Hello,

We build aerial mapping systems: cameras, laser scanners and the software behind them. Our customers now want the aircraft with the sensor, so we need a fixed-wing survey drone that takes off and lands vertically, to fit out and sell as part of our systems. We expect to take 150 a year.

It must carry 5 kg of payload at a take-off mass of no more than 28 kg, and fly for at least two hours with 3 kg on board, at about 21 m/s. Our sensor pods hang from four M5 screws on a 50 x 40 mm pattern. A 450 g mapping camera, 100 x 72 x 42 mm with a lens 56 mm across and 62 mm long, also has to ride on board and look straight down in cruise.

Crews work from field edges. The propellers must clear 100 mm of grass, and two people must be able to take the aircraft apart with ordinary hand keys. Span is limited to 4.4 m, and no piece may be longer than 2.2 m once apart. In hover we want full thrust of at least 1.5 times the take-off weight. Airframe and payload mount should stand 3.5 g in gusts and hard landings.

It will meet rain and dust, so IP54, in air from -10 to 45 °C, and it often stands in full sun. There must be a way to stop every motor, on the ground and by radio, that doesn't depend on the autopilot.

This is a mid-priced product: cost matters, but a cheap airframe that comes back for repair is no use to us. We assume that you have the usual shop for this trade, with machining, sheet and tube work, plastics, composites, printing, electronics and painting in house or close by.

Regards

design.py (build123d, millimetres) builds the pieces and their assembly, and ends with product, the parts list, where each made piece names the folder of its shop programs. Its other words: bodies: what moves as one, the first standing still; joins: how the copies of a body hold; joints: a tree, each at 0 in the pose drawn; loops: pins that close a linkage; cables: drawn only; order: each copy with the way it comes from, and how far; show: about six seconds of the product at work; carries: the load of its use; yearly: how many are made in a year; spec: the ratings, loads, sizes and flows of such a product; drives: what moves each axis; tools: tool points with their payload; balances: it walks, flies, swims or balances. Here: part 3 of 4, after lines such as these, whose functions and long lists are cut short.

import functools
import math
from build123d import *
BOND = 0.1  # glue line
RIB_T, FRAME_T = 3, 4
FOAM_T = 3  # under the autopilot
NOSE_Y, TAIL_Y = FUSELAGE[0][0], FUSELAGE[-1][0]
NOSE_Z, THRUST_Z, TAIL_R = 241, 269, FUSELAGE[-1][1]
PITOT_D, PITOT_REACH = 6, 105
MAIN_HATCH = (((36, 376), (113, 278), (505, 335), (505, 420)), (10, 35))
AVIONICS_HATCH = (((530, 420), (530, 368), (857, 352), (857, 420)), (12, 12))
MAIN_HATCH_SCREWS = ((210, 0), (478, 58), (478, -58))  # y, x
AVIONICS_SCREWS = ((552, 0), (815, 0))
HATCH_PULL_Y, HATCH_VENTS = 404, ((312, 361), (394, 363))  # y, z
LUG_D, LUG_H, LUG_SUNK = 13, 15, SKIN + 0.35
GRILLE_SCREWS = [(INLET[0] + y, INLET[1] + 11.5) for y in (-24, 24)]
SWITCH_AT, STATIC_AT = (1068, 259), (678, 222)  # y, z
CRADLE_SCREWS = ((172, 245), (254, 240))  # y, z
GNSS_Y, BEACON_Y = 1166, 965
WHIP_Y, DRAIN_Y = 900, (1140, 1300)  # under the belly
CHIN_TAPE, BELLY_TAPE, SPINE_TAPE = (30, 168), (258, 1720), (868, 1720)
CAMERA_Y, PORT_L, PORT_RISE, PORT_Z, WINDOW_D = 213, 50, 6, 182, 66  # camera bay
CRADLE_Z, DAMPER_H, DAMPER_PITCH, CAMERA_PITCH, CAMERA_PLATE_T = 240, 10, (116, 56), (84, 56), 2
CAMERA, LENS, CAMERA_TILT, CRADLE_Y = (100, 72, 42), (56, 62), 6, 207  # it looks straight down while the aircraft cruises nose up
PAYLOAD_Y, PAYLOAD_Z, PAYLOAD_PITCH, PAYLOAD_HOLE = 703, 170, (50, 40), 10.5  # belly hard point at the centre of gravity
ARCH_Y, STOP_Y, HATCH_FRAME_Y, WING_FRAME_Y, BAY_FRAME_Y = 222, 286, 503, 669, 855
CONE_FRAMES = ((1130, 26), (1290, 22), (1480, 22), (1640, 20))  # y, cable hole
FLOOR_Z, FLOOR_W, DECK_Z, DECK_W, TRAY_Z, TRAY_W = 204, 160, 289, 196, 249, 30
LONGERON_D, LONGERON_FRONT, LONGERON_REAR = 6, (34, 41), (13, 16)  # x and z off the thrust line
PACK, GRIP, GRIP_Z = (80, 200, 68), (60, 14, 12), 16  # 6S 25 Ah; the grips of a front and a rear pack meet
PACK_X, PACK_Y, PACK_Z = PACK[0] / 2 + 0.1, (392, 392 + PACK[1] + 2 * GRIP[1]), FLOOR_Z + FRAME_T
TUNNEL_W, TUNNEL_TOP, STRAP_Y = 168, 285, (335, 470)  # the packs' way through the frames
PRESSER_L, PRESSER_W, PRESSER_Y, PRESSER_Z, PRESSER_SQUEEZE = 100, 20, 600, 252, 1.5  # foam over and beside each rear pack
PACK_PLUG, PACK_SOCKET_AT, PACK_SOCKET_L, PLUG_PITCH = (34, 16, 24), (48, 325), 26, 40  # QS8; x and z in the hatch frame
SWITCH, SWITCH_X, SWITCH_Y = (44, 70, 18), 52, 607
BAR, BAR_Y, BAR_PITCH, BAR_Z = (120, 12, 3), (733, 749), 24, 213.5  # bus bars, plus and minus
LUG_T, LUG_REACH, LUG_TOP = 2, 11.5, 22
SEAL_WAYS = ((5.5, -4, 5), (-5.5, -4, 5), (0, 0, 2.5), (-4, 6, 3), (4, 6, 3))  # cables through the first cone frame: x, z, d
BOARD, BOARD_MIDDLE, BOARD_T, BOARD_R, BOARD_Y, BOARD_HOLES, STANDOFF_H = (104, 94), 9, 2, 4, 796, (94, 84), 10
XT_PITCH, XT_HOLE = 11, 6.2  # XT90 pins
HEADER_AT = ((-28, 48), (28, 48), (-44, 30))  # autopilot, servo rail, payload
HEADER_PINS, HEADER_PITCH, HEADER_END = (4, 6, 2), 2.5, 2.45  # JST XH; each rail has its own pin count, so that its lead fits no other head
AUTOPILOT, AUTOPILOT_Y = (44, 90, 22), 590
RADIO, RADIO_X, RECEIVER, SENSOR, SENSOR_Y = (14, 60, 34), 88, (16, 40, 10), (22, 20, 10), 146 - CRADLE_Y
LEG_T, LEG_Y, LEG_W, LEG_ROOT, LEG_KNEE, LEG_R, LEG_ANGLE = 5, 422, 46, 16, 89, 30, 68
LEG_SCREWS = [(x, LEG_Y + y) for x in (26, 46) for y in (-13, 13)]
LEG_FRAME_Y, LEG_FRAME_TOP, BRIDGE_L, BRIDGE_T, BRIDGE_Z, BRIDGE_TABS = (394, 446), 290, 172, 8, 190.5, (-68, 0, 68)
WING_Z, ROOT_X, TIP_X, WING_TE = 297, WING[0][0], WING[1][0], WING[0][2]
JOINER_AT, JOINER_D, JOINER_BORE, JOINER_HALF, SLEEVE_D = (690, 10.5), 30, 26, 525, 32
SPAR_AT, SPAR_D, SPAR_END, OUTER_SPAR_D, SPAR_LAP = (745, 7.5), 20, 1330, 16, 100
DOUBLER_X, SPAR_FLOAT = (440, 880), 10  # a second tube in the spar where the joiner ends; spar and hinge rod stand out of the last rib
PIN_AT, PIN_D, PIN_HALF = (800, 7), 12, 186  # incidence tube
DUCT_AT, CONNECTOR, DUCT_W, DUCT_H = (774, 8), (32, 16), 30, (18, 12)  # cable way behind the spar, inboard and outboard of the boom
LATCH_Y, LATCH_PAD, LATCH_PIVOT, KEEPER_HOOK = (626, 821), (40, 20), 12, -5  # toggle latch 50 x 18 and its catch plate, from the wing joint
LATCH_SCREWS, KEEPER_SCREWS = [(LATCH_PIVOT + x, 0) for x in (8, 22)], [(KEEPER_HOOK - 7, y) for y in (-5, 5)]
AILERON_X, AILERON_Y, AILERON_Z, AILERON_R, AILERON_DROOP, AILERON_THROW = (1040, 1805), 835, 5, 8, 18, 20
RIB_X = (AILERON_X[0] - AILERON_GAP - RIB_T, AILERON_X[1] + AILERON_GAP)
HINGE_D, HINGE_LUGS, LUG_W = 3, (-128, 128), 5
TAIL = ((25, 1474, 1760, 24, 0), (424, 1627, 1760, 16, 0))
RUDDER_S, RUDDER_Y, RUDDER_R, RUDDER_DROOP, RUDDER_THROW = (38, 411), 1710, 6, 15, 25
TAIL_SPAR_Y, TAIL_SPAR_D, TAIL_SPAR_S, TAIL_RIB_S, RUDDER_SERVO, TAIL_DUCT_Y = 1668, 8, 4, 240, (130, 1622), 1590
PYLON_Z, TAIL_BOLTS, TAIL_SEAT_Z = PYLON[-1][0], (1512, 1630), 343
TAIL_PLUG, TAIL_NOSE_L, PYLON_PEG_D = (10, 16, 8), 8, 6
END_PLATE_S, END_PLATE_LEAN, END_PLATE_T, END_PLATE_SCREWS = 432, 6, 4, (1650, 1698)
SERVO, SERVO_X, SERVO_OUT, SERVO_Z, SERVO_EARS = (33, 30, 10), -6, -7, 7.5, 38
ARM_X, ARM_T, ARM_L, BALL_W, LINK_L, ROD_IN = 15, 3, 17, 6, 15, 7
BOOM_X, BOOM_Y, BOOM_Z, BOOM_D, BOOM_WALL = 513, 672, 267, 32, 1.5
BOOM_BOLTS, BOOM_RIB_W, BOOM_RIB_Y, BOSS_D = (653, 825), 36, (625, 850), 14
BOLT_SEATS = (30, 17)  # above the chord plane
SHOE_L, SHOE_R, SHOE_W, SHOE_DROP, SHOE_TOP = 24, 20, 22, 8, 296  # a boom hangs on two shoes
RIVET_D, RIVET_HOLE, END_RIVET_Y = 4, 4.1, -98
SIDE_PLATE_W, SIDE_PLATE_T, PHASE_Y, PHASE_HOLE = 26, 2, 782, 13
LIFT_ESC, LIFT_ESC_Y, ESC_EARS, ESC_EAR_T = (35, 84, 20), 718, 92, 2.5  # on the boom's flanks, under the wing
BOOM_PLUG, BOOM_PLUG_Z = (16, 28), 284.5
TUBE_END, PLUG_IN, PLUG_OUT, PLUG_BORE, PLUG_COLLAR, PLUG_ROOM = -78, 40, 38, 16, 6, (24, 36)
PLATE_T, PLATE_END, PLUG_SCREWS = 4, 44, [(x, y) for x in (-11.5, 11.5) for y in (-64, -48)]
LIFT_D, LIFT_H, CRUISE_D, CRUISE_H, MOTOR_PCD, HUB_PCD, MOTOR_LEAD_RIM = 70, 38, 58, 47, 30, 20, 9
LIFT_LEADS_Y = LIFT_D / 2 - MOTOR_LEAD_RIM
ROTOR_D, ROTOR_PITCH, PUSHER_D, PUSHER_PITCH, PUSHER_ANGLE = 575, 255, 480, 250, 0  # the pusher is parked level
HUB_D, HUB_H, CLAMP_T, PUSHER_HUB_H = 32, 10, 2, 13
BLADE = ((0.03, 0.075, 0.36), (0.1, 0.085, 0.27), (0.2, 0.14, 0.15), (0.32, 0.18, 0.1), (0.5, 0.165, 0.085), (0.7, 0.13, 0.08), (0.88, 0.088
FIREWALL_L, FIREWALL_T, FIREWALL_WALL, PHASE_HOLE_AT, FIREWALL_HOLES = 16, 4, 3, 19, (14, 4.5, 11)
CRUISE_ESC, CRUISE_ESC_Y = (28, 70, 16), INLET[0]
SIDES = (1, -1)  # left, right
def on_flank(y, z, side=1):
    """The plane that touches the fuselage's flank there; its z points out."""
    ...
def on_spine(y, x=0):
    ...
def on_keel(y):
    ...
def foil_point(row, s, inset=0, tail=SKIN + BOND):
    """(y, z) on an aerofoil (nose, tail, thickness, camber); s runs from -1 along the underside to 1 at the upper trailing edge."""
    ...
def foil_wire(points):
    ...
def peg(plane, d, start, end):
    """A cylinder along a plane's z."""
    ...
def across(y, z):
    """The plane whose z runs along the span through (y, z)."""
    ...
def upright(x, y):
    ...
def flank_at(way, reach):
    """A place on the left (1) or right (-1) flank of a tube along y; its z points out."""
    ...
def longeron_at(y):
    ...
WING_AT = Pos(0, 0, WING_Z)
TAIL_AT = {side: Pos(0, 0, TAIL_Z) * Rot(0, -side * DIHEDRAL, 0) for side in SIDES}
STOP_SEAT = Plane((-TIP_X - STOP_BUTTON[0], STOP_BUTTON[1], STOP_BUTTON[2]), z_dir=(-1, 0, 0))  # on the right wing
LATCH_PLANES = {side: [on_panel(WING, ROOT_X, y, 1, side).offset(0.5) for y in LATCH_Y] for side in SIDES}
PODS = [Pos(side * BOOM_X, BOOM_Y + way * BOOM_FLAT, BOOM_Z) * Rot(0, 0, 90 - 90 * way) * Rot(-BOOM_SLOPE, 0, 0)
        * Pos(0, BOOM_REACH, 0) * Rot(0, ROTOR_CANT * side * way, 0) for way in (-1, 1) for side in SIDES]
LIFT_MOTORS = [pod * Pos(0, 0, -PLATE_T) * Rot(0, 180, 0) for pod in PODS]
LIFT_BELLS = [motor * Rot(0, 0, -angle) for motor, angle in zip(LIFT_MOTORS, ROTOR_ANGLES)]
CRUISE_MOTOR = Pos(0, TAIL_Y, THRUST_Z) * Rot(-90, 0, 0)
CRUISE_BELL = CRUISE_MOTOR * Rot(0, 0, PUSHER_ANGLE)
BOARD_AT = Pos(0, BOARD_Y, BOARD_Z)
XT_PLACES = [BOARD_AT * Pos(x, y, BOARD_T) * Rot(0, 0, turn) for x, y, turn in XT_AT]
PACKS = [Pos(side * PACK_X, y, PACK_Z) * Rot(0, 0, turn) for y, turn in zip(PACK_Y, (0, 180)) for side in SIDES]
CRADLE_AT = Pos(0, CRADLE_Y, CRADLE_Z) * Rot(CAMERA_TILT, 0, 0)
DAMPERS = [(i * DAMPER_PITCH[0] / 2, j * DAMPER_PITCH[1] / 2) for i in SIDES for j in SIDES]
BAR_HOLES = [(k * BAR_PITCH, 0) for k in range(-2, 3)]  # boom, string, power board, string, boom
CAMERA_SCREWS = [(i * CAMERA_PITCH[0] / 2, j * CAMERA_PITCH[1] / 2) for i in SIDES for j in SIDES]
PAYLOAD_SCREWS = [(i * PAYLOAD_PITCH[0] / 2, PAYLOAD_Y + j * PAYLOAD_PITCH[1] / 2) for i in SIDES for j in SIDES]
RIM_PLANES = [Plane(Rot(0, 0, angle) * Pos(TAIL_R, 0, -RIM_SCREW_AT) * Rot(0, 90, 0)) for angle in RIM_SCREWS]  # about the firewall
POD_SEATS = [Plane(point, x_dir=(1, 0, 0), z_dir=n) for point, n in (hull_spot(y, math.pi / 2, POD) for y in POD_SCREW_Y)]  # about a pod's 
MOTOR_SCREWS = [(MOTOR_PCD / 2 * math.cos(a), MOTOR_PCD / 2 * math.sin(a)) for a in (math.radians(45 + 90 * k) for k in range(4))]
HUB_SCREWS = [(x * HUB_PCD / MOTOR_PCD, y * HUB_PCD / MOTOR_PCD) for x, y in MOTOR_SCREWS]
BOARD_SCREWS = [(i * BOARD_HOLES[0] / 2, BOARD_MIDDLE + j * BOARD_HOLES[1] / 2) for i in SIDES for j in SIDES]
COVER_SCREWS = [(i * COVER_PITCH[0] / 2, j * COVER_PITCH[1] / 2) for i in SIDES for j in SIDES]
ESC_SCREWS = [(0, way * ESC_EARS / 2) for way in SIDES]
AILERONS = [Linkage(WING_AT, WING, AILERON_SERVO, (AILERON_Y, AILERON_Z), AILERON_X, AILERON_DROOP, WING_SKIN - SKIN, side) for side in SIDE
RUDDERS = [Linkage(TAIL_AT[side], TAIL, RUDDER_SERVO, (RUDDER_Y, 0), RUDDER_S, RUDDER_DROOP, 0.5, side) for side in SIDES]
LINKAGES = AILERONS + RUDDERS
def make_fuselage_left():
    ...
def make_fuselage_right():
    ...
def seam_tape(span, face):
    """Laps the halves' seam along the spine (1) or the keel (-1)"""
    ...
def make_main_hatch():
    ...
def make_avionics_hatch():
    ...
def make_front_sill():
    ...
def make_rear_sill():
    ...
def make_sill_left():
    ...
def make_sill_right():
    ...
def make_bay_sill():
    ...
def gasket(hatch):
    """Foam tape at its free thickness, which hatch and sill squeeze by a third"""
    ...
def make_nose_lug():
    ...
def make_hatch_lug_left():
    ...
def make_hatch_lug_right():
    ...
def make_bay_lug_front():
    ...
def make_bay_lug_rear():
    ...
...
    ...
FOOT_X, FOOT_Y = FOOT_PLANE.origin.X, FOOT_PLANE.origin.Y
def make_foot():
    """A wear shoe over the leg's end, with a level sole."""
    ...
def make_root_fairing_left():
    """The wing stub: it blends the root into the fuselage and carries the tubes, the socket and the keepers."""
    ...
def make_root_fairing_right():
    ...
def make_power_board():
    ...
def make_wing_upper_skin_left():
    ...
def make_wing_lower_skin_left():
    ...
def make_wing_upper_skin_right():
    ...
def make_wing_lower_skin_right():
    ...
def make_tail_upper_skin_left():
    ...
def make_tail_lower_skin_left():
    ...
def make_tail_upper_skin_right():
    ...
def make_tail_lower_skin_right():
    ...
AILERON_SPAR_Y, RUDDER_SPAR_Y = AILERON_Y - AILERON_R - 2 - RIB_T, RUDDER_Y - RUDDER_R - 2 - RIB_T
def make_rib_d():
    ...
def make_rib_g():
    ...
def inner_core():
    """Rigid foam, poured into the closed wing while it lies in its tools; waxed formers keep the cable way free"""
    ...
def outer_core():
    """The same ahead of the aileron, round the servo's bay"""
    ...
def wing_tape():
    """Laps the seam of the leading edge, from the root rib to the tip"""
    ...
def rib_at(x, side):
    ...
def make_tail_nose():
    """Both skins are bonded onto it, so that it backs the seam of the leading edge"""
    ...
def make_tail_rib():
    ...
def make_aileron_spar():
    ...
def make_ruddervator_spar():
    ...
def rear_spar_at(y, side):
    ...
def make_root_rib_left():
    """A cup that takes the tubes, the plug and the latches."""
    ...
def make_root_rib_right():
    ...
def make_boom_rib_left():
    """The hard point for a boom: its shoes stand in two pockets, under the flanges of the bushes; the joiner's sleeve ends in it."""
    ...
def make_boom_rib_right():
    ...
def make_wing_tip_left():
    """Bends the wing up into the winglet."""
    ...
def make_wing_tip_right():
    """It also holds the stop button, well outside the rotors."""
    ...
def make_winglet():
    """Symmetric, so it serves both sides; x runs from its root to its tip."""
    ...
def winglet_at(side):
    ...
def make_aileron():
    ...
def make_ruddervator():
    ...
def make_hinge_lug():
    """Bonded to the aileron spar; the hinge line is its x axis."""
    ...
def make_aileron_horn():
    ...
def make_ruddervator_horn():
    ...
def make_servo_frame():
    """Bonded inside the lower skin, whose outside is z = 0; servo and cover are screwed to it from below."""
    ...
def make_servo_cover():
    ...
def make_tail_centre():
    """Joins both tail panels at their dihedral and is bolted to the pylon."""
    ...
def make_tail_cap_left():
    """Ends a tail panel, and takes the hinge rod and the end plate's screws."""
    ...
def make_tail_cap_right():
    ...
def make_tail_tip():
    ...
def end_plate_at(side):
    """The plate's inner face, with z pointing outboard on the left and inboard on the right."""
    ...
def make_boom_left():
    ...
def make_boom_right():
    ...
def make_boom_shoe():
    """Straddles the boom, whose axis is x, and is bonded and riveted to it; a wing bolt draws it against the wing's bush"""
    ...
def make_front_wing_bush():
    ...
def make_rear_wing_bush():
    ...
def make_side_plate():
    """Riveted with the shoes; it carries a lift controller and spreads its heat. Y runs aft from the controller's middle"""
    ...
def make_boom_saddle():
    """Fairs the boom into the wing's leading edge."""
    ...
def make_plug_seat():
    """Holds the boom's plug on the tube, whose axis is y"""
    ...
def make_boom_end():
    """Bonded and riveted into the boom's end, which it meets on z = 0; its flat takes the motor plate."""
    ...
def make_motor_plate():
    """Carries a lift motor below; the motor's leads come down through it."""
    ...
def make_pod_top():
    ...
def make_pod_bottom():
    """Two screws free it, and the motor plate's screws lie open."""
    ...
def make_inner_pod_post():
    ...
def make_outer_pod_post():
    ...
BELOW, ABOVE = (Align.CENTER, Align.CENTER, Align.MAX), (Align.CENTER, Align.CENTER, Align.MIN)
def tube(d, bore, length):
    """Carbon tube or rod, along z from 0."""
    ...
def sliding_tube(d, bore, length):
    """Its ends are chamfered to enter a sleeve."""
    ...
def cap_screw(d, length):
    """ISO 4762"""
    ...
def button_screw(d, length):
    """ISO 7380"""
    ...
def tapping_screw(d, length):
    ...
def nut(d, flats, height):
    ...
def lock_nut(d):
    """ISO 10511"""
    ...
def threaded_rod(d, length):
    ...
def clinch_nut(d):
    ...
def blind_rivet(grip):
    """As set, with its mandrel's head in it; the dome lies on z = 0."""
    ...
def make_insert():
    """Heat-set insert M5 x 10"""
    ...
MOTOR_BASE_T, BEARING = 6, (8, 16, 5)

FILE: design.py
def motor_base(d, height):
    with BuildPart() as base:
        Cylinder(d / 2 - 1, MOTOR_BASE_T, align=ABOVE)
        with PolarLocations(d / 2 - MOTOR_LEAD_RIM, 4):
            Hole(5)
        Cylinder(10.5, height - 8, align=ABOVE)
        Hole(BEARING[1] / 2 - 1)
        add([peg(Plane.XY, BEARING[1], 0, 3 + BEARING[2]), peg(Plane.XY, BEARING[1], height - 8 - BEARING[2], height)], mode=Mode.SUBTRACT)
        with Locations(*MOTOR_SCREWS):
            Hole(2)
    return base.part


def motor_windings(d, height, slots):
    with BuildPart() as stator:
        with BuildSketch(Plane.XY.offset(MOTOR_BASE_T + 3)):
            Circle(d / 2 - 4)
            Circle(10.5, mode=Mode.SUBTRACT)
            with PolarLocations(d / 2 - 4, slots):
                Rectangle(0.32 * d, 1.6, mode=Mode.SUBTRACT)
        extrude(amount=height - MOTOR_BASE_T - 11)
    return stator.part


def motor_bell(d, height, stud, holes=()):
    """Magnet ring, spoked end, shaft and the collar that retains it."""
    with BuildPart() as bell:
        add(peg(Plane.XY, d, MOTOR_BASE_T + 0.7, height))
        chamfer(bell.edges().sort_by(Axis.Z)[-1], 2)
        add(peg(Plane.XY, d - 7.2, 0, height - 6), mode=Mode.SUBTRACT)
        with PolarLocations(d / 2 - 11, 6):
            Hole(d / 12)
        add([peg(Plane.XY, BEARING[0], 0.5, height + stud), peg(Plane.XY, 11, 0.5, 2.9), peg(Plane.XY, 11, height - 7.9, height)])
        add([peg(upright(*at), 3, height - 6, height) for at in holes], mode=Mode.SUBTRACT)
    return bell.part


def make_motor_bearing():
    return tube(BEARING[1], BEARING[0] + 0.04, BEARING[2])


def propeller(diameter, pitch, hub_h, hand, holes=()):
    """Two blades along x; it draws toward -z, where its motor is, and hand 1 turns anticlockwise about +z."""
    sections = []
    for share, chord, thick in BLADE:
        r, c = share * diameter / 2, chord * diameter / 2
        twist = min(math.atan(pitch / (2 * math.pi * r)), 2.4 * share)
        points = [foil_point((-0.42 * c, 0.58 * c, thick * c, 0.03 * c), k / 6, tail=0.25) for k in range(-6, 7)]
        sections.append(foil_wire([Vector(r, -hand * (p.X * math.cos(twist) + p.Y * math.sin(twist)),
                                          hub_h / 2 + 0.5 + p.X * math.sin(twist) - p.Y * math.cos(twist)) for p in points]))
    with BuildPart() as prop:
        Cylinder(HUB_D / 2, hub_h, align=ABOVE)
        with PolarLocations(0, 2):
            add(Solid.make_loft(sections))
        add([peg(Plane.XY, BEARING[0] + 0.05, -5, 20), *(peg(upright(*at), 3.2, -5, 20) for at in holes)], mode=Mode.SUBTRACT)
    return prop.part


def make_rotor_clamp():
    with BuildPart() as clamp:
        with BuildSketch():
            Circle(HUB_D / 2 - 1)
            Circle(BEARING[0] / 2 + 0.2, mode=Mode.SUBTRACT)
            with Locations(*HUB_SCREWS):
                Circle(1.7, mode=Mode.SUBTRACT)
        extrude(amount=CLAMP_T)
    return clamp.part


def cased(width, length, height, fins=0):
    """An electronic unit in its case, standing on z = 0."""
    with BuildPart() as unit:
        with BuildSketch():
            RectangleRounded(width, length, 2)
        extrude(amount=height)
        if fins:
            with Locations((0, 0, height)), GridLocations(width / (fins + 1), 0, fins, 1):
                Box(1.6, length, 5, mode=Mode.SUBTRACT)
    return unit.part


def make_lift_controller():
    with BuildPart() as unit:
        add(cased(*LIFT_ESC, 6))
        with BuildSketch():
            RectangleRounded(12, ESC_EARS + 8, 3)
            with Locations(*ESC_SCREWS):
                Circle(1.7, mode=Mode.SUBTRACT)
        extrude(amount=ESC_EAR_T)
    return unit.part


def make_autopilot():
    with BuildPart() as pilot:
        add(cased(*AUTOPILOT[:2], AUTOPILOT[2] - 6))
        with Locations((0, 0, AUTOPILOT[2] - 6)):
            Box(38, 38, 14, align=ABOVE)  # the inertial units
            with Locations((0, -32), (0, 32)), GridLocations(13, 9, 3, 2):
                Box(10, 4, 6, mode=Mode.SUBTRACT)  # sockets
    return pilot.part


def make_battery():
    """Its grip and its leads are at +y."""
    with BuildPart() as pack:
        Box(*PACK, align=ABOVE)
        fillet(pack.edges().filter_by(Axis.Y), 4)
        with Locations((0, PACK[1] / 2 + 4, PACK[2] - 6)):
            Box(28, 8, 10)
        with BuildSketch(Plane.XY.offset(GRIP_Z)):
            with Locations((0, PACK[1] / 2)):
                RectangleRounded(GRIP[0], 2 * GRIP[1], 4)
                RectangleRounded(GRIP[0] - 6, 2 * GRIP[1] - 6, 2, mode=Mode.SUBTRACT)
        extrude(amount=GRIP[2])
    return pack.part


def make_pack_socket():
    """Two sockets, joined in series; the mouths are z = 0."""
    width, height, _ = PACK_PLUG
    with BuildPart() as body:
        Box(PLUG_PITCH + width, height, PACK_SOCKET_L, align=BELOW)
        with BuildSketch(), GridLocations(PLUG_PITCH, 0, 2, 1):
            add(keyed(width - 4, height - 4))
        extrude(amount=-12, mode=Mode.SUBTRACT)
    return body.part


def make_cable_lug():
    """Its barrel stands up beside its screw."""
    with BuildPart() as lug:
        with BuildSketch():
            with Locations((LUG_REACH / 2, 0)):
                SlotCenterToCenter(LUG_REACH, 10)
            Circle(2.65, mode=Mode.SUBTRACT)
        extrude(amount=LUG_T)
        add(peg(upright(LUG_REACH, 0), 9, 0, LUG_TOP))
        add(peg(upright(LUG_REACH, 0), 6.6, 6, LUG_TOP), mode=Mode.SUBTRACT)
    return lug.part


def make_cable_seal():
    """Its flange lies on the frame's face, which is z = 0"""
    d = CONE_FRAMES[0][1]
    with BuildPart() as seal:
        Cylinder(d / 2, FRAME_T + 2, align=BELOW)
        Cylinder(d / 2 + 2, 2, align=ABOVE)
        add([peg(upright(x, z), way, -10, 10) for x, z, way in SEAL_WAYS], mode=Mode.SUBTRACT)
    return seal.part


def make_strap():
    width, height = 2 * PACK_X + PACK[0], PACK_Z + PACK[2] - FLOOR_Z
    with BuildPart() as strap:
        with BuildSketch(Plane.XZ):
            with Locations((0, height / 2)):
                RectangleRounded(width + 2.4, height + 2.4, 1.2)
                Rectangle(width, height, mode=Mode.SUBTRACT)
        extrude(amount=10, both=True)
    return strap.part


def make_camera():
    """Its underside is z = 0, and the lens looks down."""
    with BuildPart() as camera:
        add(cased(*CAMERA))
        Cylinder(LENS[0] / 2, LENS[1], align=BELOW)
        add([peg(upright(*at), 4, 0, 8) for at in CAMERA_SCREWS], mode=Mode.SUBTRACT)
    return camera.part


def make_damper():
    with BuildPart() as damper:
        Cylinder(5, DAMPER_H, align=ABOVE)
        add(peg(Plane.XY, 4, -10, DAMPER_H + 10))
    return damper.part


def cable_bush(d, bore, length):
    """Lines a hole from z = 0 down; its flange lies on z = 0"""
    with BuildPart() as bush:
        Cylinder(d / 2, length, align=BELOW)
        Cylinder(d / 2 + 1, 1.5, align=ABOVE)
        Hole(bore / 2)
    return bush.part


def make_pitot():
    """z = 0 is the nose tip's face."""
    with BuildPart() as pitot:
        add([peg(Plane.XY, PITOT_D, -34, 30), peg(Plane.XY, 4.5, 30, PITOT_REACH), peg(Plane.XY, 9, 0, 4)])
        Hole(0.9)
    return pitot.part


def fitting(d, height, stem, depth, edge, bore=0):
    """A round fitting with a stem under its head."""
    with BuildPart() as part:
        Cylinder(d / 2, height, align=ABOVE)
        fillet(part.edges().sort_by(Axis.Z)[-1], edge)
        Cylinder(stem / 2, depth, align=BELOW)
        if bore:
            Hole(bore / 2)
    return part.part


def make_gnss_antenna():
    with BuildPart() as antenna:
        Cone(15, 24, 6, align=ABOVE)
        add(peg(Plane.XY, 48, 6, 18))
        fillet(antenna.edges().sort_by(Axis.Z)[-1], 7)
        Cylinder(3.7, 7, align=BELOW)
    return antenna.part


def make_radio_antenna():
    with BuildPart() as whip:
        add([fitting(20, 5, 6.35, 9, 2), fitting(9, 90, 6.35, 9, 4)])
    return whip.part


def keyed(width, height):
    """A connector's keyed outline: two corners are cut."""
    with BuildSketch() as outline:
        Rectangle(width, height)
        chamfer(outline.vertices().group_by(Axis.Y)[-1], height / 4)
    return outline.sketch


def socket(width, height, length, depth, wall=2):
    """Its mouth is z = 0, its body below."""
    with BuildPart() as body:
        Box(width, height, length, align=BELOW)
        extrude(keyed(width - 2 * wall, height - 2 * wall), -depth, mode=Mode.SUBTRACT)
    return body.part


def plug(width, height, length, depth, wall=2):
    """Its shoulder is z = 0, its nose below."""
    with BuildPart() as body:
        Box(width, height, length, align=ABOVE)
        extrude(keyed(width - 2 * wall - 0.1, height - 2 * wall - 0.1), 0.5 - depth)
    return body.part


def make_power_socket():
    """XT90, with its two pins for the board."""
    with BuildPart() as body:
        add(socket(21, 10, 12, 8, 1.2))
        with Locations((0, 0, -12)), GridLocations(XT_PITCH, 0, 2, 1):
            Cylinder(XT_HOLE / 2 - 0.1, BOARD_T + 2, align=BELOW)
    return body.part


def make_servo():
    """A thin wing servo: its shaft points to +x, its ears lie in its middle plane."""
    with BuildPart() as case:
        Box(*SERVO)
        fillet(case.edges().filter_by(Axis.X), 1)
        with BuildSketch():
            RectangleRounded(8, SERVO_EARS + 7, 3)
            with GridLocations(0, SERVO_EARS, 1, 2):
                Circle(1.2, mode=Mode.SUBTRACT)
        extrude(amount=1, both=True)
        add(peg(across(SERVO_OUT, 0), 5.1, SERVO[0] / 2 - 6, SERVO[0] / 2), mode=Mode.SUBTRACT)
    return case.part


def make_servo_arm():
    """The servo's output shaft, along x, with its arm."""
    with BuildPart() as arm:
        with BuildSketch(Plane.YZ):
            Circle(4)
            Polygon((-4, 0), (-3, -ARM_L), (3, -ARM_L), (4, 0), align=None)
            with Locations((0, -ARM_L)):
                Circle(3)
                Circle(1.1, mode=Mode.SUBTRACT)
        extrude(amount=ARM_T / 2, both=True)
        add(peg(Plane.YZ, 5, SERVO_X + SERVO[0] / 2 - 5.9 - ARM_X, 0))
    return arm.part


def make_link_ball():
    with BuildPart() as ball:
        Sphere(2.7)
        Cylinder(1.8, BALL_W)
        Hole(1.05)
    return ball.part


def make_link_socket():
    with BuildPart() as link:
        Cylinder(4.2, 3.4)
        add(peg(Plane.YZ, 5.2, 3.6, LINK_L))
        Sphere(2.74, mode=Mode.SUBTRACT)
        add(peg(Plane.YZ, 3, LINK_L - ROD_IN - 2, LINK_L), mode=Mode.SUBTRACT)
    return link.part


# Toggle latch 50 x 18 with a wire bail, shut past dead centre; its pivot stands over x = 0, and the bail reaches to +x
PIVOT_Z, BAIL_Z, BAIL_BACK, BAIL_FRONT, LEVER_W, LEVER_R, LEVER_TAIL = 6.2, 4.6, -5, 18, 12, 4.8, -31


def latch_pin(x, z, d, length):
    return peg(Plane((x, 0, z), z_dir=(0, 1, 0)), d, -length / 2, length / 2)


def make_latch_base():
    wide, ear = LEVER_W - 2.3, 3.5
    with BuildPart() as base:
        with BuildSketch(Plane.XZ):
            Polygon((-27, 0), (ear, 0), (ear, PIVOT_Z), (-ear, PIVOT_Z), (-ear, 1), (-27, 1), align=None)
            with Locations((0, PIVOT_Z)):
                Circle(ear)
        extrude(amount=wide / 2, both=True)
        with Locations((0, 0, 1)):
            Box(3 * ear, wide - 2, 20, align=ABOVE, mode=Mode.SUBTRACT)
        add(latch_pin(0, PIVOT_Z, 2.5, LEVER_W + 1.4))
        add([peg(upright(LATCH_PIVOT - x, y), 3.2, 0, 1) for x, y in LATCH_SCREWS], mode=Mode.SUBTRACT)
    return base.part


def make_latch_lever():
    top = PIVOT_Z + LEVER_R
    with BuildPart() as lever:
        with BuildSketch(Plane.XZ):
            Polygon((0, top), (-26, top), (LEVER_TAIL, top + 2), (LEVER_TAIL, top + 1), (-26, top - 1), (-22, top - 2), (BAIL_BACK - 1, BAIL_Z - 2), (0, PIVOT_Z - LEVER_R), align=None)
            with Locations((0, PIVOT_Z)):
                Circle(LEVER_R)
        extrude(amount=LEVER_W / 2, both=True)
        with BuildSketch(Plane.XZ):
            Polygon((-26, 0), (10, 0), (10, top + 1), (0, top + 1), (0, top - 1), (-26, top - 1), align=None)
        extrude(amount=LEVER_W / 2 - 1, both=True, mode=Mode.SUBTRACT)
        add([latch_pin(0, PIVOT_Z, 2.6, 20), latch_pin(BAIL_BACK, BAIL_Z, 2.1, 20)], mode=Mode.SUBTRACT)
    return lever.part


def make_latch_bail():
    half, end = LEVER_W / 2 + 2, LEVER_W / 2 - 1
    corners = [(BAIL_BACK, end), (BAIL_BACK, half), (BAIL_FRONT, half)]
    with BuildPart() as bail:
        with BuildLine(Plane.XY.offset(BAIL_Z)):
            FilletPolyline(*corners, *[(x, -y) for x, y in corners[::-1]], radius=1.6)
        with BuildSketch(Plane((BAIL_BACK, end, BAIL_Z), z_dir=(0, 1, 0))):
            Circle(1)
        sweep()
    return bail.part


def make_keeper():
    """The latch's catch plate; the bail bears on its hook at x = 0."""
    with BuildPart() as keeper:
        with BuildSketch():
            RectangleRounded(11.2, 18, 1.5, align=(Align.MIN, Align.CENTER))
            with Locations(*[(KEEPER_HOOK - x, y) for x, y in KEEPER_SCREWS]):
                Circle(1.6, mode=Mode.SUBTRACT)
        extrude(amount=1)
        with BuildSketch(Plane.XZ):
            Polygon((-1, 0), (1, 0), (1, 1), (0, 1), (0, 6.8), (2, 8.1), (2, 9.1), (-1, 7.4), align=None)
        extrude(amount=4.75, both=True)
    return keeper.part


# Where the copies stand

def spanwise(side, start, y, z):
    """For a tube or connector whose z points outboard."""
    return Location(Plane((side * start, y, z), x_dir=(0, side, 0), z_dir=(side, 0, 0)))


def each(places, spots, z=0, flip=False):
    return [place * Pos(x, y, z) * Rot(180 * flip, 0, 0) for place in places for x, y in spots]


CENTRE = [(0, 0)]
NOSE_AT = Location(Plane((0, NOSE_Y, NOSE_Z), z_dir=(0, -1, 0)))

HATCH_SEATS = [Location(on_spine(*at)) for at in MAIN_HATCH_SCREWS + AVIONICS_SCREWS]
CRADLE_SEATS = [Location(on_flank(y, z, side)) for side in SIDES for y, z in CRADLE_SCREWS]
LONGERON_ENDS = list(zip(longeron_at(BAY_FRAME_Y - 1), longeron_at(CONE_FRAMES[-1][0] + FRAME_T + 1)))
LONGERON_L = round((LONGERON_ENDS[0][1] - LONGERON_ENDS[0][0]).length)
LONGERONS = [Location(Plane(a, z_dir=b - a)) for a, b in LONGERON_ENDS]
GNSS_AT, BEACON_AT, PULL_AT = (Location(on_spine(y).offset(lift)) for y, lift in ((GNSS_Y, 1.5), (BEACON_Y, 1.5), (HATCH_PULL_Y, 0)))
SWITCH_PLACE, STATIC_PLACE = Location(on_flank(*SWITCH_AT)), Location(on_flank(*STATIC_AT))
STOP_PLACE, WHIP_PLACE = WING_AT * Location(STOP_SEAT), Location(on_keel(WHIP_Y))
CAMERA_AT, DECK_TOP = CRADLE_AT * Pos(0, 0, FRAME_T + DAMPER_H + CAMERA_PLATE_T), DECK_Z + FRAME_T
AUTOPILOT_Z = DECK_TOP + FOAM_T
VENT_SEATS = [Location(on_flank(y, z, side)) for y, z in HATCH_VENTS for side in SIDES]
GRILLE_SEATS = [Location(on_flank(*at).offset(GRILLE_OUT)) for at in GRILLE_SCREWS]
RIM_SEATS = [CRUISE_MOTOR * Location(plane.offset(RING_D / 2 - TAIL_R)) for plane in RIM_PLANES]
POD_BOTTOMS = [pod * Rot(0, 180, 0) for pod in PODS]
POD_SCREWS = [bottom * Location(seat) for bottom in POD_BOTTOMS for seat in POD_SEATS]
PACK_SOCKETS = [Pos(side * PACK_SOCKET_AT[0], HATCH_FRAME_Y, PACK_SOCKET_AT[1]) * Rot(90, 0, 0) for side in SIDES]
PACK_PLUGS = [place * Pos(side * way * PLUG_PITCH / 2, 0, 0) for way in SIDES for place, side in zip(PACK_SOCKETS, SIDES)]  # in the order of the packs
TOP_PRESSERS = [Location(Plane((side * PACK_X - PRESSER_W / 2, PRESSER_Y, 0), x_dir=(0, 1, 0), z_dir=(1, 0, 0))) for side in SIDES]
SIDE_PRESSERS = [Location(Plane((0, PRESSER_Y, PRESSER_Z + PRESSER_W * (side > 0)), x_dir=(0, 1, 0), z_dir=(0, 0, -side))) for side in SIDES]
BARS = [Pos(0, y, BAR_Z) for y in BAR_Y]
LUGS = [bar * Pos(x, y, BAR[2]) * Rot(0, 0, 180 * (x < 0)) for bar in BARS for x, y in BAR_HOLES]
SEAL_AT = Pos(0, CONE_FRAMES[0][0], THRUST_Z + 3) * Rot(90, 0, 0)
FEET = [Pos(side * FOOT_X, FOOT_Y, 0) * Rot(0, 0, 90 - 90 * side) for side in SIDES]
LATCHES = [WING_AT * Location(plane) for side in SIDES for plane in LATCH_PLANES[side]]
LEVERS, KEEPERS = ([place * Pos(x, 0, 0) * Rot(0, 0, 180) for place in LATCHES] for x in (LATCH_PIVOT, KEEPER_HOOK))
ROOT_PLUGS = [spanwise(side, ROOT_X, DUCT_AT[0], WING_Z + DUCT_AT[1]) for side in SIDES]
BOOM_PLUGS = [Pos(side * BOOM_X, DUCT_AT[0], WING_Z + 1) * Rot(180, 0, 0) for side in SIDES]
BOLT_PLACES = [Pos(side * BOOM_X, y, WING_Z + seat) for y, seat in zip(BOOM_BOLTS, BOLT_SEATS) for side in SIDES]
SHOES = [Pos(side * BOOM_X, y, BOOM_Z) for y in BOOM_BOLTS for side in SIDES]
# The front rotors' controllers lie on the booms' inner flanks, the rear ones' on the outer
SIDE_PLATES = [Pos(side * BOOM_X, LIFT_ESC_Y, BOOM_Z) * flank_at(side * way, SHOE_R) for way in (-1, 1) for side in SIDES]
SHOE_RIVETS = each(SIDE_PLATES, [(0, y - LIFT_ESC_Y) for y in BOOM_BOLTS], SIDE_PLATE_T)
END_RIVETS = [pod * Pos(0, END_RIVET_Y, 0) * flank_at(way, BOOM_D / 2) for pod in PODS for way in SIDES]
PHASE_BUSHES = each(SIDE_PLATES, [(0, PHASE_Y - LIFT_ESC_Y)], SIDE_PLATE_T)
SHOE_GRIP, END_GRIP = SHOE_R + SIDE_PLATE_T - BOOM_D / 2 + BOOM_WALL, (BOOM_D - PLUG_ROOM[0]) / 2
PLATE_SEATS = [end_plate_at(side) * Pos(y, -1, side * END_PLATE_T) * Rot(90 - 90 * side, 0, 0) for side in SIDES for y in END_PLATE_SCREWS]
EYES, BALLS, LINKS = ([place for linkage in LINKAGES for place in getattr(linkage, what)] for what in ("eyes", "balls", "links"))
BAYS = [linkage.bay for linkage in LINKAGES]
SLEEVE_L, OUTER_SPAR_L, TAIL_SPAR_L = JOINER_HALF - ROOT_X, round(RIB_X[1] + RIB_T + SPAR_FLOAT - SPAR_END + SPAR_LAP), TAIL[1][0] + 1 - TAIL_SPAR_S
DOUBLER_L, AILERON_ROD_L, RUDDER_ROD_L = DOUBLER_X[1] - DOUBLER_X[0], round(RIB_X[1] + RIB_T + SPAR_FLOAT - RIB_X[0]), END_PLATE_S - TAIL[0][0] - 2
LEG_SEATS = [Pos(side * x, y, BRIDGE_Z + BRIDGE_T) for side in SIDES for x, y in LEG_SCREWS]
PHASE_WAYS = [CRUISE_MOTOR * Rot(0, 0, turn) * Pos(PHASE_HOLE_AT, 0, 0) for turn in (0, 90, 180)]
ENCODER_AT = CRUISE_MOTOR * Pos(0, 0, -FIREWALL_T) * Rot(180, 0, 0)  # in the firewall's cup, facing the shaft's end
CRUISE_STUD = 26

if __name__ == "__main__":
    longeron, insert, foot, damper, battery, strap = tube(LONGERON_D, 4, LONGERON_L), make_insert(), make_foot(), make_damper(), make_battery(), make_strap()
    m5_button, m4_button, m3_button, m4_nut, m3_nut, m2_nut = button_screw(5, 10), button_screw(4, 8), button_screw(3, 5), lock_nut(4), nut(3, 5.5, 2.4), nut(2, 4, 1.6)
    m4_cap, m4_long, m3_cap, m2_cap, m3_long = cap_screw(4, 10), cap_screw(4, 12), cap_screw(3, 16), cap_screw(2, 12), button_screw(3, 8)
    small_screw, tapper, standoff = tapping_screw(2.2, 6.5), tapping_screw(2.9, 9.5), nut(3, 5.5, STANDOFF_H)
    xt_socket, xt_plug = make_power_socket(), plug(21, 10, 14, 8, 1.2)
    supply_header, servo_header, payload_header = (cased((pins - 1) * HEADER_PITCH + 2 * HEADER_END, 6, 8) for pins in HEADER_PINS)
    root_socket, root_plug, boom_socket, boom_plug = socket(*CONNECTOR, 20, 8), plug(*CONNECTOR, 16, 8), socket(BOOM_PLUG[0] + 4, CONNECTOR[0], 12, 6, 4), plug(*BOOM_PLUG, WING_Z + 1 - BOOM_PLUG_Z, 6)
    sleeve, spar, outer_spar = tube(SLEEVE_D, JOINER_D + BOND, SLEEVE_L), tube(SPAR_D, OUTER_SPAR_D + BOND, SPAR_END - ROOT_X), tube(OUTER_SPAR_D, 13, OUTER_SPAR_L)
    rib_d, rib_g, doubler, tail_nose = make_rib_d(), make_rib_g(), tube(OUTER_SPAR_D, 13, DOUBLER_L), make_tail_nose()
    aileron_spar, aileron, hinge_lug, aileron_rod, aileron_horn = make_aileron_spar(), make_aileron(), make_hinge_lug(), tube(HINGE_D, 0, AILERON_ROD_L), make_aileron_horn()
    winglet, latch_base, latch_lever, latch_bail, keeper = make_winglet(), make_latch_base(), make_latch_lever(), make_latch_bail(), make_keeper()
    grommet, vent, pack_socket, pack_plug = cable_bush(FIREWALL_HOLES[2], 7, FIREWALL_T), fitting(5.5, 0.8, 3, 2.5, 0.4), make_pack_socket(), plug(*PACK_PLUG, 12)
    top_presser, side_presser, battery_switch = make_top_presser(), make_side_presser(), cased(*SWITCH, 5)
    bus_bar, m5_clinch, cable_lug, lug_screw = make_bus_bar(), clinch_nut(5), make_cable_lug(), button_screw(5, 8)
    leg_screw, tip_screw, m5_washer, m3_washer = button_screw(4, 16), tapping_screw(2.9, 13), tube(10, 5.3, 1), tube(7, 3.2, 0.5)
    tail_spar, tail_rib, rudder_spar, end_plate = tube(TAIL_SPAR_D, 6, TAIL_SPAR_L), make_tail_rib(), make_ruddervator_spar(), make_tail_tip()
    rudder, rudder_rod, rudder_horn, tail_bolt = make_ruddervator(), tube(HINGE_D, 0, RUDDER_ROD_L), make_ruddervator_horn(), cap_screw(5, 30)
    servo_frame, servo, servo_arm, servo_cover, ball, link = make_servo_frame(), make_servo(), make_servo_arm(), make_servo_cover(), make_link_ball(), make_link_socket()
    aileron_pushrod, rudder_pushrod = threaded_rod(3, AILERONS[0].rod_length), threaded_rod(3, RUDDERS[0].rod_length)
    shoe, saddle, tube_plug, motor_plate, pod_top, pod_bottom = make_boom_shoe(), make_boom_saddle(), make_boom_end(), make_motor_plate(), make_pod_top(), make_pod_bottom()
    front_bush, rear_bush, side_plate, plug_seat = make_front_wing_bush(), make_rear_wing_bush(), make_side_plate(), make_plug_seat()
    shoe_rivet, end_rivet, m3_clinch, esc_screw = blind_rivet(SHOE_GRIP), blind_rivet(END_GRIP), clinch_nut(3), button_screw(3, 6)
    phase_bush, motor_bush = (cable_bush(PHASE_HOLE, PHASE_HOLE - 2, length) for length in (SHOE_GRIP + 2, PLATE_T))
    washer, front_bolt, rear_bolt, lift_esc = tube(12, 6.4, 1.6), cap_screw(6, 45), cap_screw(6, 30), make_lift_controller()
    lift_base, lift_windings, lift_bell = motor_base(LIFT_D, LIFT_H), motor_windings(LIFT_D, LIFT_H, 24), motor_bell(LIFT_D, LIFT_H, 8, HUB_SCREWS)
    bearing, clamp, inner_post, outer_post = make_motor_bearing(), make_rotor_clamp(), make_inner_pod_post(), make_outer_pod_post()
    rotor_cw, rotor_ccw = (propeller(ROTOR_D, ROTOR_PITCH, HUB_H, hand, HUB_SCREWS) for hand in (1, -1))

    assembly = Compound(children=[
        Location() * make_fuselage_left(),  # Fuselage left-1
        Location() * make_fuselage_right(),  # Fuselage right-1
        Location() * seam_tape(CHIN_TAPE, -1),  # Chin tape-1
        Location() * seam_tape(BELLY_TAPE, -1),  # Belly tape-1
        Location() * seam_tape(SPINE_TAPE, 1),  # Spine tape-1
        Location() * make_main_hatch(),  # Main hatch-1
        Location() * make_avionics_hatch(),  # Avionics hatch-1
        Location() * make_sill_left(),  # Sill left-1
        Location() * make_sill_right(),  # Sill right-1
        Location() * make_front_sill(),  # Front sill-1
        Location() * make_rear_sill(),  # Rear sill-1
        Location() * make_bay_sill(),  # Bay sill-1
        Location() * gasket(MAIN_HATCH),  # Hatch gasket-1
        Location() * gasket(AVIONICS_HATCH),  # Bay gasket-1
        *[seat * vent for seat in VENT_SEATS],  # Vent plug
        NOSE_AT * make_nose_tip(),  # Nose tip-1
        NOSE_AT * Pos(0, 0, NOSE_Y) * make_pitot(),  # Pitot probe-1
        frame_at(ARCH_Y) * make_arch_frame(),  # Arch frame-1
        frame_at(STOP_Y) * make_stop_frame(),  # Stop frame-1
        frame_at(LEG_FRAME_Y[0]) * make_front_leg_frame(),  # Front leg frame-1
        frame_at(LEG_FRAME_Y[1]) * make_rear_leg_frame(),  # Rear leg frame-1
        Pos(0, LEG_Y, BRIDGE_Z) * make_leg_bridge(),  # Leg bridge-1
        frame_at(HATCH_FRAME_Y) * make_hatch_frame(),  # Hatch frame-1
        frame_at(WING_FRAME_Y) * make_wing_frame(),  # Wing frame-1
        frame_at(BAY_FRAME_Y) * make_bay_frame(),  # Bay frame-1
        frame_at(CONE_FRAMES[0][0]) * make_cone_frame_a(),  # Cone frame A-1
        frame_at(CONE_FRAMES[1][0]) * make_cone_frame_b(),  # Cone frame B-1
        frame_at(CONE_FRAMES[2][0]) * make_cone_frame_c(),  # Cone frame C-1
        frame_at(CONE_FRAMES[3][0]) * make_cone_frame_d(),  # Cone frame D-1
        *[place * longeron for place in LONGERONS],  # Longeron
        Pos(0, 0, FLOOR_Z) * make_battery_floor(),  # Battery floor-1
        Pos(0, 0, DECK_Z) * make_avionics_deck(),  # Avionics deck-1
        Pos(0, 0, TRAY_Z) * make_controller_tray(),  # Controller tray-1
        *[place * top_presser for place in TOP_PRESSERS],  # Top presser
        *[place * side_presser for place in SIDE_PRESSERS],  # Side presser
        SEAL_AT * make_cable_seal(),  # Cable seal-1
        Location() * make_nose_lug(),  # Nose lug-1
        Location() * make_hatch_lug_left(),  # Hatch lug left-1
        Location() * make_hatch_lug_right(),  # Hatch lug right-1
        Location() * make_bay_lug_front(),  # Bay lug front-1
        Location() * make_bay_lug_rear(),  # Bay lug rear-1
        *[seat * Pos(0, 0, -LUG_SUNK) * insert for seat in HATCH_SEATS],  # Insert
        *[Pos(0, y, PYLON_Z) * insert for y in TAIL_BOLTS],  # Insert
        *[place * insert for place in each([Location()], PAYLOAD_SCREWS, PAYLOAD_Z, True)],  # Insert
        Location() * make_payload_seat(),  # Payload seat-1
        *[seat * m5_washer for seat in HATCH_SEATS],  # Hatch sealing washer
        *[seat * Pos(0, 0, 1) * m5_button for seat in HATCH_SEATS[:3]],  # Hatch screw
        *[seat * Pos(0, 0, 1) * m5_button for seat in HATCH_SEATS[3:]],  # Bay screw
        PULL_AT * fitting(11, 3, 5, 5, 1.2),  # Hatch pull-1
        Location() * make_camera_cradle(),  # Camera cradle-1
        *[seat * m3_washer for seat in CRADLE_SEATS],  # Cradle sealing washer
        *[seat * Pos(0, 0, 0.5) * tapper for seat in CRADLE_SEATS],  # Cradle screw
        CAMERA_AT * make_camera(),  # Camera-1
        CAMERA_AT * Pos(0, 0, -CAMERA_PLATE_T) * make_camera_plate(),  # Camera plate-1
        *[place * m4_button for place in each([CAMERA_AT], CAMERA_SCREWS, -CAMERA_PLATE_T, True)],  # Camera screw
        *[place * m4_nut for place in each([CAMERA_AT], DAMPERS)],  # Camera nut
        *[place * damper for place in each([CRADLE_AT], DAMPERS, FRAME_T)],  # Damper
        *[place * m4_nut for place in each([CRADLE_AT], DAMPERS, 0, True)],  # Damper nut
        Location() * make_camera_port(),  # Camera port-1
        Pos(0, CAMERA_Y, PORT_Z) * tube(WINDOW_D, 0, 2),  # Camera window-1
        CRADLE_AT * Pos(0, SENSOR_Y, FRAME_T) * cased(*SENSOR),  # Airspeed sensor-1
        Location() * make_inlet_grille(),  # Inlet grille-1
        Location() * make_grille_bracket(),  # Grille bracket-1
        *[seat * tapper for seat in GRILLE_SEATS],  # Grille screw
        Location() * make_outlet_grille(),  # Outlet grille-1
        Location() * make_antenna_seat(),  # Antenna seat-1
        Location() * make_beacon_seat(),  # Beacon seat-1
        GNSS_AT * make_gnss_antenna(),  # GNSS antenna-1
        BEACON_AT * fitting(16, 5, 7.4, 7, 3.5),  # Beacon-1
        SWITCH_PLACE * fitting(14, 3, 10, 16, 1),  # Arming switch-1
        STOP_PLACE * fitting(22, 6, 16, 22, 2),  # Stop button-1
        WHIP_PLACE * make_radio_antenna(),  # Radio antenna-1
        STATIC_PLACE * fitting(10, 1.5, 5, 8, 0.7, 1.5),  # Static port-1
        Location() * make_ventral_fin(),  # Ventral fin-1
        Location() * make_tail_pylon(),  # Tail pylon-1
        Location() * make_leg_left(),  # Leg left-1
        Location() * make_leg_right(),  # Leg right-1
        Location() * make_leg_collar_left(),  # Leg collar left-1
        Location() * make_leg_collar_right(),  # Leg collar right-1
        *[place * foot for place in FEET],  # Foot
        *[seat * leg_screw for seat in LEG_SEATS],  # Leg screw
        *[place * battery for place in PACKS],  # Battery
        *[Pos(0, y, FLOOR_Z) * strap for y in STRAP_Y],  # Strap
        *[place * pack_socket for place in PACK_SOCKETS],  # Pack socket
        *[place * pack_plug for place in PACK_PLUGS],  # Pack plug
        *[Pos(side * SWITCH_X, SWITCH_Y, DECK_TOP) * battery_switch for side in SIDES],  # Battery switch
        Pos(RADIO_X, AUTOPILOT_Y, DECK_TOP) * cased(*RECEIVER),  # Stop receiver-1
        Pos(0, 0, PACK_Z) * make_bus_carrier(),  # Bus carrier-1
        *[place * bus_bar for place in BARS],  # Bus bar
        *[place * m5_clinch for place in each(BARS, BAR_HOLES, 0, True)],  # Bus nut
        *[place * cable_lug for place in LUGS],  # Cable lug
        *[place * lug_screw for place in each(LUGS, CENTRE, LUG_T)],  # Lug screw
        BOARD_AT * make_power_board(),  # Power board-1
        *[place * standoff for place in each([BOARD_AT], BOARD_SCREWS, -STANDOFF_H)],  # Standoff
        *[place * m3_button for place in each([BOARD_AT], BOARD_SCREWS, BOARD_T)],  # Board screw
        *[place * m3_long for place in each([BOARD_AT], BOARD_SCREWS, -STANDOFF_H - FRAME_T, True)],  # Standoff screw
        *[place * xt_socket for place in each(XT_PLACES, CENTRE, 12)],  # Power socket
        *[place * xt_plug for place in each(XT_PLACES, CENTRE, 12)],  # Power plug
        BOARD_AT * Pos(*HEADER_AT[0], BOARD_T) * supply_header,  # Supply header-1
        BOARD_AT * Pos(*HEADER_AT[1], BOARD_T) * servo_header,  # Servo header-1
        BOARD_AT * Pos(*HEADER_AT[2], BOARD_T) * payload_header,  # Payload header-1
        Pos(0, AUTOPILOT_Y, DECK_TOP) * make_autopilot_pad(),  # Autopilot pad-1
        Pos(0, AUTOPILOT_Y, AUTOPILOT_Z) * make_autopilot(),  # Autopilot-1
        Pos(-RADIO_X, AUTOPILOT_Y, DECK_TOP) * cased(*RADIO, 2),  # Data radio-1
        Pos(0, CRUISE_ESC_Y, TRAY_Z + FRAME_T) * cased(*CRUISE_ESC, 5),  # Cruise controller-1
        CRUISE_MOTOR * make_tail_ring(),  # Tail ring-1
        CRUISE_MOTOR * make_firewall(),  # Firewall-1
        *[place * grommet for place in each(PHASE_WAYS, CENTRE, -FIREWALL_T, True)],  # Grommet
        CRUISE_MOTOR * motor_base(CRUISE_D, CRUISE_H),  # Cruise motor base-1
        CRUISE_MOTOR * motor_windings(CRUISE_D, CRUISE_H, 12),  # Cruise motor windings-1
        *[CRUISE_MOTOR * Pos(0, 0, z) * bearing for z in (3, CRUISE_H - 8 - BEARING[2])],  # Cruise motor bearing
        CRUISE_BELL * motor_bell(CRUISE_D, CRUISE_H, CRUISE_STUD),  # Cruise motor bell-1
        CRUISE_BELL * Pos(0, 0, -2) * tube(6, 0, 2.5),  # Encoder magnet-1
        ENCODER_AT * fitting(21, 3, 6, 1, 0.3),  # Shaft encoder-1
        *[place * m4_cap for place in each([CRUISE_MOTOR], MOTOR_SCREWS, -FIREWALL_T, True)],  # Firewall screw
        *[seat * m3_button for seat in RIM_SEATS],  # Tail cone screw
        CRUISE_BELL * Pos(0, 0, CRUISE_H) * propeller(PUSHER_D, PUSHER_PITCH, PUSHER_HUB_H, 1),  # Pusher propeller-1
        CRUISE_BELL * Pos(0, 0, CRUISE_H + PUSHER_HUB_H) * tube(16, 8.4, 1.6),  # Propeller washer-1
        CRUISE_BELL * Pos(0, 0, CRUISE_H + PUSHER_HUB_H + 1.6) * lock_nut(8),  # Propeller nut-1
        Location() * make_root_fairing_left(),  # Root fairing left-1
        Location() * make_root_fairing_right(),  # Root fairing right-1
        WING_AT * spanwise(1, -ROOT_X, *JOINER_AT) * tube(SLEEVE_D, JOINER_D + BOND, 2 * ROOT_X),  # Centre sleeve-1
        WING_AT * spanwise(1, -JOINER_HALF, *JOINER_AT) * sliding_tube(JOINER_D, JOINER_BORE, 2 * JOINER_HALF),  # Wing joiner-1
        WING_AT * spanwise(1, -PIN_HALF, *PIN_AT) * sliding_tube(PIN_D, 9, 2 * PIN_HALF),  # Incidence tube-1
        *[place * root_socket for place in ROOT_PLUGS],  # Root socket
        *[place * root_plug for place in ROOT_PLUGS],  # Root plug
        *[place * keeper for place in KEEPERS],  # Latch keeper
        *[place * latch_base for place in LEVERS],  # Latch base
        *[place * latch_lever for place in LEVERS],  # Latch lever
        *[place * latch_bail for place in LEVERS],  # Latch bail
        *[place * tapper for place in each(LATCHES, KEEPER_SCREWS, 1)],  # Keeper screw
        *[place * tapper for place in each(LATCHES, LATCH_SCREWS, 1)],  # Latch screw
        WING_AT * make_wing_upper_skin_left(),  # Wing upper skin left-1
        WING_AT * make_wing_lower_skin_left(),  # Wing lower skin left-1
        WING_AT * make_wing_upper_skin_right(),  # Wing upper skin right-1
        WING_AT * make_wing_lower_skin_right(),  # Wing lower skin right-1
        WING_AT * make_root_rib_left(),  # Root rib left-1
        WING_AT * make_root_rib_right(),  # Root rib right-1
        WING_AT * make_boom_rib_left(),  # Boom rib left-1
        WING_AT * make_boom_rib_right(),  # Boom rib right-1
        *[WING_AT * rib_at(RIB_X[0], side) * rib_d for side in SIDES],  # Rib D
        *[WING_AT * rib_at(RIB_X[1], side) * rib_g for side in SIDES],  # Rib G
        WING_AT * inner_core(),  # Inner core left-1
        WING_AT * mirror(inner_core(), Plane.YZ),  # Inner core right-1
        WING_AT * outer_core(),  # Outer core left-1
        WING_AT * mirror(outer_core(), Plane.YZ),  # Outer core right-1
        WING_AT * wing_tape(),  # Wing tape left-1
        WING_AT * mirror(wing_tape(), Plane.YZ),  # Wing tape right-1
        *[Pos(side * BOOM_X, BOOM_BOLTS[0], SHOE_TOP) * front_bush for side in SIDES],  # Front wing bush
        *[Pos(side * BOOM_X, BOOM_BOLTS[1], SHOE_TOP) * rear_bush for side in SIDES],  # Rear wing bush
        *[WING_AT * spanwise(side, ROOT_X, *JOINER_AT) * sleeve for side in SIDES],  # Wing sleeve
        *[WING_AT * spanwise(side, ROOT_X, *SPAR_AT) * spar for side in SIDES],  # Inner spar
        *[WING_AT * spanwise(side, DOUBLER_X[0], *SPAR_AT) * doubler for side in SIDES],  # Spar doubler
        *[WING_AT * spanwise(side, SPAR_END - SPAR_LAP, *SPAR_AT) * outer_spar for side in SIDES],  # Outer spar
        *[WING_AT * rear_spar_at(AILERON_SPAR_Y, side) * aileron_spar for side in SIDES],  # Aileron spar
        *[linkage.hinge * Pos(x, 0, 0) * hinge_lug for linkage in AILERONS for x in HINGE_LUGS],  # Hinge lug
        *[WING_AT * spanwise(side, RIB_X[0], AILERON_Y, AILERON_Z) * aileron_rod for side in SIDES],  # Aileron hinge rod
        *[linkage.surface * aileron for linkage in AILERONS],  # Aileron
        *[linkage.horn * aileron_horn for linkage in AILERONS],  # Aileron horn
        *[linkage.rod * aileron_pushrod for linkage in AILERONS],  # Aileron pushrod
        WING_AT * make_wing_tip_left(),  # Wing tip left-1
        WING_AT * make_wing_tip_right(),  # Wing tip right-1
        *[winglet_at(side) * winglet for side in SIDES],  # Winglet
        *[place * boom_socket for place in BOOM_PLUGS],  # Boom socket
        Location() * make_tail_centre(),  # Tail centre-1
        Pos(0, TAIL_DUCT_Y, PYLON_Z) * socket(*TAIL_PLUG, 5),  # Tail socket-1
        Pos(0, TAIL_DUCT_Y, PYLON_Z) * plug(*TAIL_PLUG, 5),  # Tail plug-1
        *[Pos(0, y, TAIL_SEAT_Z) * m5_washer for y in TAIL_BOLTS],  # Tail washer
        *[Pos(0, y, TAIL_SEAT_Z + 1) * tail_bolt for y in TAIL_BOLTS],  # Tail bolt
        TAIL_AT[1] * make_tail_upper_skin_left(),  # Tail upper skin left-1
        TAIL_AT[1] * make_tail_lower_skin_left(),  # Tail lower skin left-1
        TAIL_AT[-1] * make_tail_upper_skin_right(),  # Tail upper skin right-1
        TAIL_AT[-1] * make_tail_lower_skin_right(),  # Tail lower skin right-1
        *[TAIL_AT[side] * spanwise(side, TAIL_SPAR_S, TAIL_SPAR_Y, 0) * tail_spar for side in SIDES],  # Tail spar
        *[TAIL_AT[side] * rib_at(TAIL_RIB_S, side) * tail_rib for side in SIDES],  # Tail rib
        *[TAIL_AT[side] * Rot(0, 90 - 90 * side, 0) * tail_nose for side in SIDES],  # Tail nose
        *[TAIL_AT[side] * rear_spar_at(RUDDER_SPAR_Y, side) * rudder_spar for side in SIDES],  # Ruddervator spar

        TAIL_AT[1] * make_tail_cap_left(),  # Tail cap left-1
        TAIL_AT[-1] * make_tail_cap_right(),  # Tail cap right-1
        *[end_plate_at(side) * Pos(0, 0, min(0, side * END_PLATE_T)) * end_plate for side in SIDES],  # Tail tip
        *[seat * tip_screw for seat in PLATE_SEATS],  # Tail tip screw
        *[TAIL_AT[side] * spanwise(side, TAIL[0][0] + 0.5, RUDDER_Y, 0) * rudder_rod for side in SIDES],  # Ruddervator hinge rod
        *[linkage.surface * rudder for linkage in RUDDERS],  # Ruddervator
        *[linkage.horn * rudder_horn for linkage in RUDDERS],  # Ruddervator horn
        *[linkage.rod * rudder_pushrod for linkage in RUDDERS],  # Ruddervator pushrod
        *[place * servo_frame for place in BAYS],  # Servo frame
        *[linkage.servo * servo for linkage in LINKAGES],  # Servo
        *[linkage.arm * servo_arm for linkage in LINKAGES],  # Servo arm
        *[place * small_screw for place in each(BAYS, [(SERVO_X, way * SERVO_EARS / 2) for way in SIDES], SERVO_Z - 1, True)],  # Servo screw
        *[linkage.cover * servo_cover for linkage in LINKAGES],  # Servo cover
        *[place * small_screw for place in each(BAYS, COVER_SCREWS, 0, True)],  # Cover screw
        *[place * ball for place in BALLS],  # Link ball
        *[place * link for place in LINKS],  # Link socket
        *[place * Pos(LINK_L, 0, 0) * Rot(0, 90, 0) * Rot(0, 0, 90) * m3_nut for place in LINKS],  # Pushrod nut
        *[place * m2_cap for place in each(EYES, CENTRE, ARM_T / 2 + BALL_W)],  # Link screw
        *[place * m2_nut for place in each(EYES, CENTRE, -ARM_T / 2, True)],  # Link nut
        Pos(BOOM_X, BOOM_Y, BOOM_Z) * make_boom_left(),  # Boom left-1
        Pos(-BOOM_X, BOOM_Y, BOOM_Z) * make_boom_right(),  # Boom right-1
        *[place * Rot(0, 0, 90) * shoe for place in SHOES],  # Boom shoe
        *[place * side_plate for place in SIDE_PLATES],  # Side plate
        *[place * shoe_rivet for place in SHOE_RIVETS],  # Shoe rivet
        *[place * end_rivet for place in END_RIVETS],  # End rivet
        *[place * m3_clinch for place in each(SIDE_PLATES, ESC_SCREWS, 0, True)],  # Controller nut
        *[place * lift_esc for place in each(SIDE_PLATES, CENTRE, SIDE_PLATE_T)],  # Lift controller
        *[place * esc_screw for place in each(SIDE_PLATES, ESC_SCREWS, SIDE_PLATE_T + ESC_EAR_T)],  # Controller screw
        *[place * phase_bush for place in PHASE_BUSHES],  # Boom grommet
        *[Pos(side * BOOM_X, DUCT_AT[0], BOOM_Z) * plug_seat for side in SIDES],  # Plug seat
        *[Pos(side * BOOM_X, 0, 0) * saddle for side in SIDES],  # Boom saddle
        *[place * boom_plug for place in BOOM_PLUGS],  # Boom connector
        *[place * washer for place in BOLT_PLACES],  # Boom washer
        *[place * front_bolt for place in each(BOLT_PLACES[:2], CENTRE, 1.6)],  # Front boom bolt
        *[place * rear_bolt for place in each(BOLT_PLACES[2:], CENTRE, 1.6)],  # Rear boom bolt
        *[pod * Pos(0, TUBE_END, 0) * Rot(-90, 0, 0) * tube_plug for pod in PODS],  # Boom end
        *[pod * motor_plate for pod in PODS],  # Motor plate
        *[pod * Pos(0, LIFT_LEADS_Y, 0) * motor_bush for pod in PODS],  # Motor grommet
        *[place * m4_long for place in each(PODS, PLUG_SCREWS, -PLATE_T, True)],  # Plate screw
        *[place * m4_cap for place in each(PODS, MOTOR_SCREWS)],  # Motor screw
        *[pod * pod_top for pod in PODS],  # Pod top
        *[place * pod_bottom for place in POD_BOTTOMS],  # Pod bottom
        *[place * inner_post for place in POD_BOTTOMS],  # Inner pod post
        *[place * outer_post for place in POD_BOTTOMS],  # Outer pod post
        *[seat * tapper for seat in POD_SCREWS],  # Pod screw
        *[place * lift_base for place in LIFT_MOTORS],  # Lift motor base
        *[place * lift_windings for place in LIFT_MOTORS],  # Lift motor windings
        *[place * Pos(0, 0, z) * bearing for place in LIFT_MOTORS for z in (3, LIFT_H - 8 - BEARING[2])],  # Lift motor bearing
        *[place * lift_bell for place in LIFT_BELLS],  # Lift motor bell
        *[LIFT_BELLS[k] * Pos(0, 0, LIFT_H) * rotor_cw for k in (0, 3)],  # Clockwise rotor
        *[LIFT_BELLS[k] * Pos(0, 0, LIFT_H) * rotor_ccw for k in (1, 2)],  # Anticlockwise rotor
        *[place * clamp for place in each(LIFT_BELLS, CENTRE, LIFT_H + HUB_H)],  # Rotor clamp
        *[place * m3_cap for place in each(LIFT_BELLS, HUB_SCREWS, LIFT_H + HUB_H + CLAMP_T)],  # Rotor screw
    ])


# The product

WHITE, BLACK = "white paint", "black paint"
HANDS = {1: "left", -1: "right"}
ROTORS = ("front left rotor", "front right rotor", "rear left rotor", "rear right rotor")
ROTOR_COPIES = ("Clockwise rotor-1", "Anticlockwise rotor-1", "Anticlockwise rotor-2", "Clockwise rotor-2")
ROTOR_TURNS = (-1, 1, 1, -1)
SURFACES = ("left aileron", "right aileron", "left ruddervator", "right ruddervator")
SURFACE_COPIES = [(f"{name}-{n}", f"{name} horn-{n}", f"{name} pushrod-{n}") for name in ("Aileron", "Ruddervator") for n in (1, 2)]
UP, DOWN, AFT, FORE = (0, 0, 1), (0, 0, -1), (0, 1, 0), (0, -1, 0)


def made(material, finish, *names):
    return {name: {"folder": name.lower().replace(" ", "_"), "material": material, "finish": finish} for name in names}


def handed(*names):
    return [f"{name} {hand}" for name in names for hand in HANDS.values()]


def bought(name, material, finish, grams, threads=()):
    return {"bought": name, "material": material, "finish": finish, "grams": grams, **({"threads": list(threads)} if threads else {})}
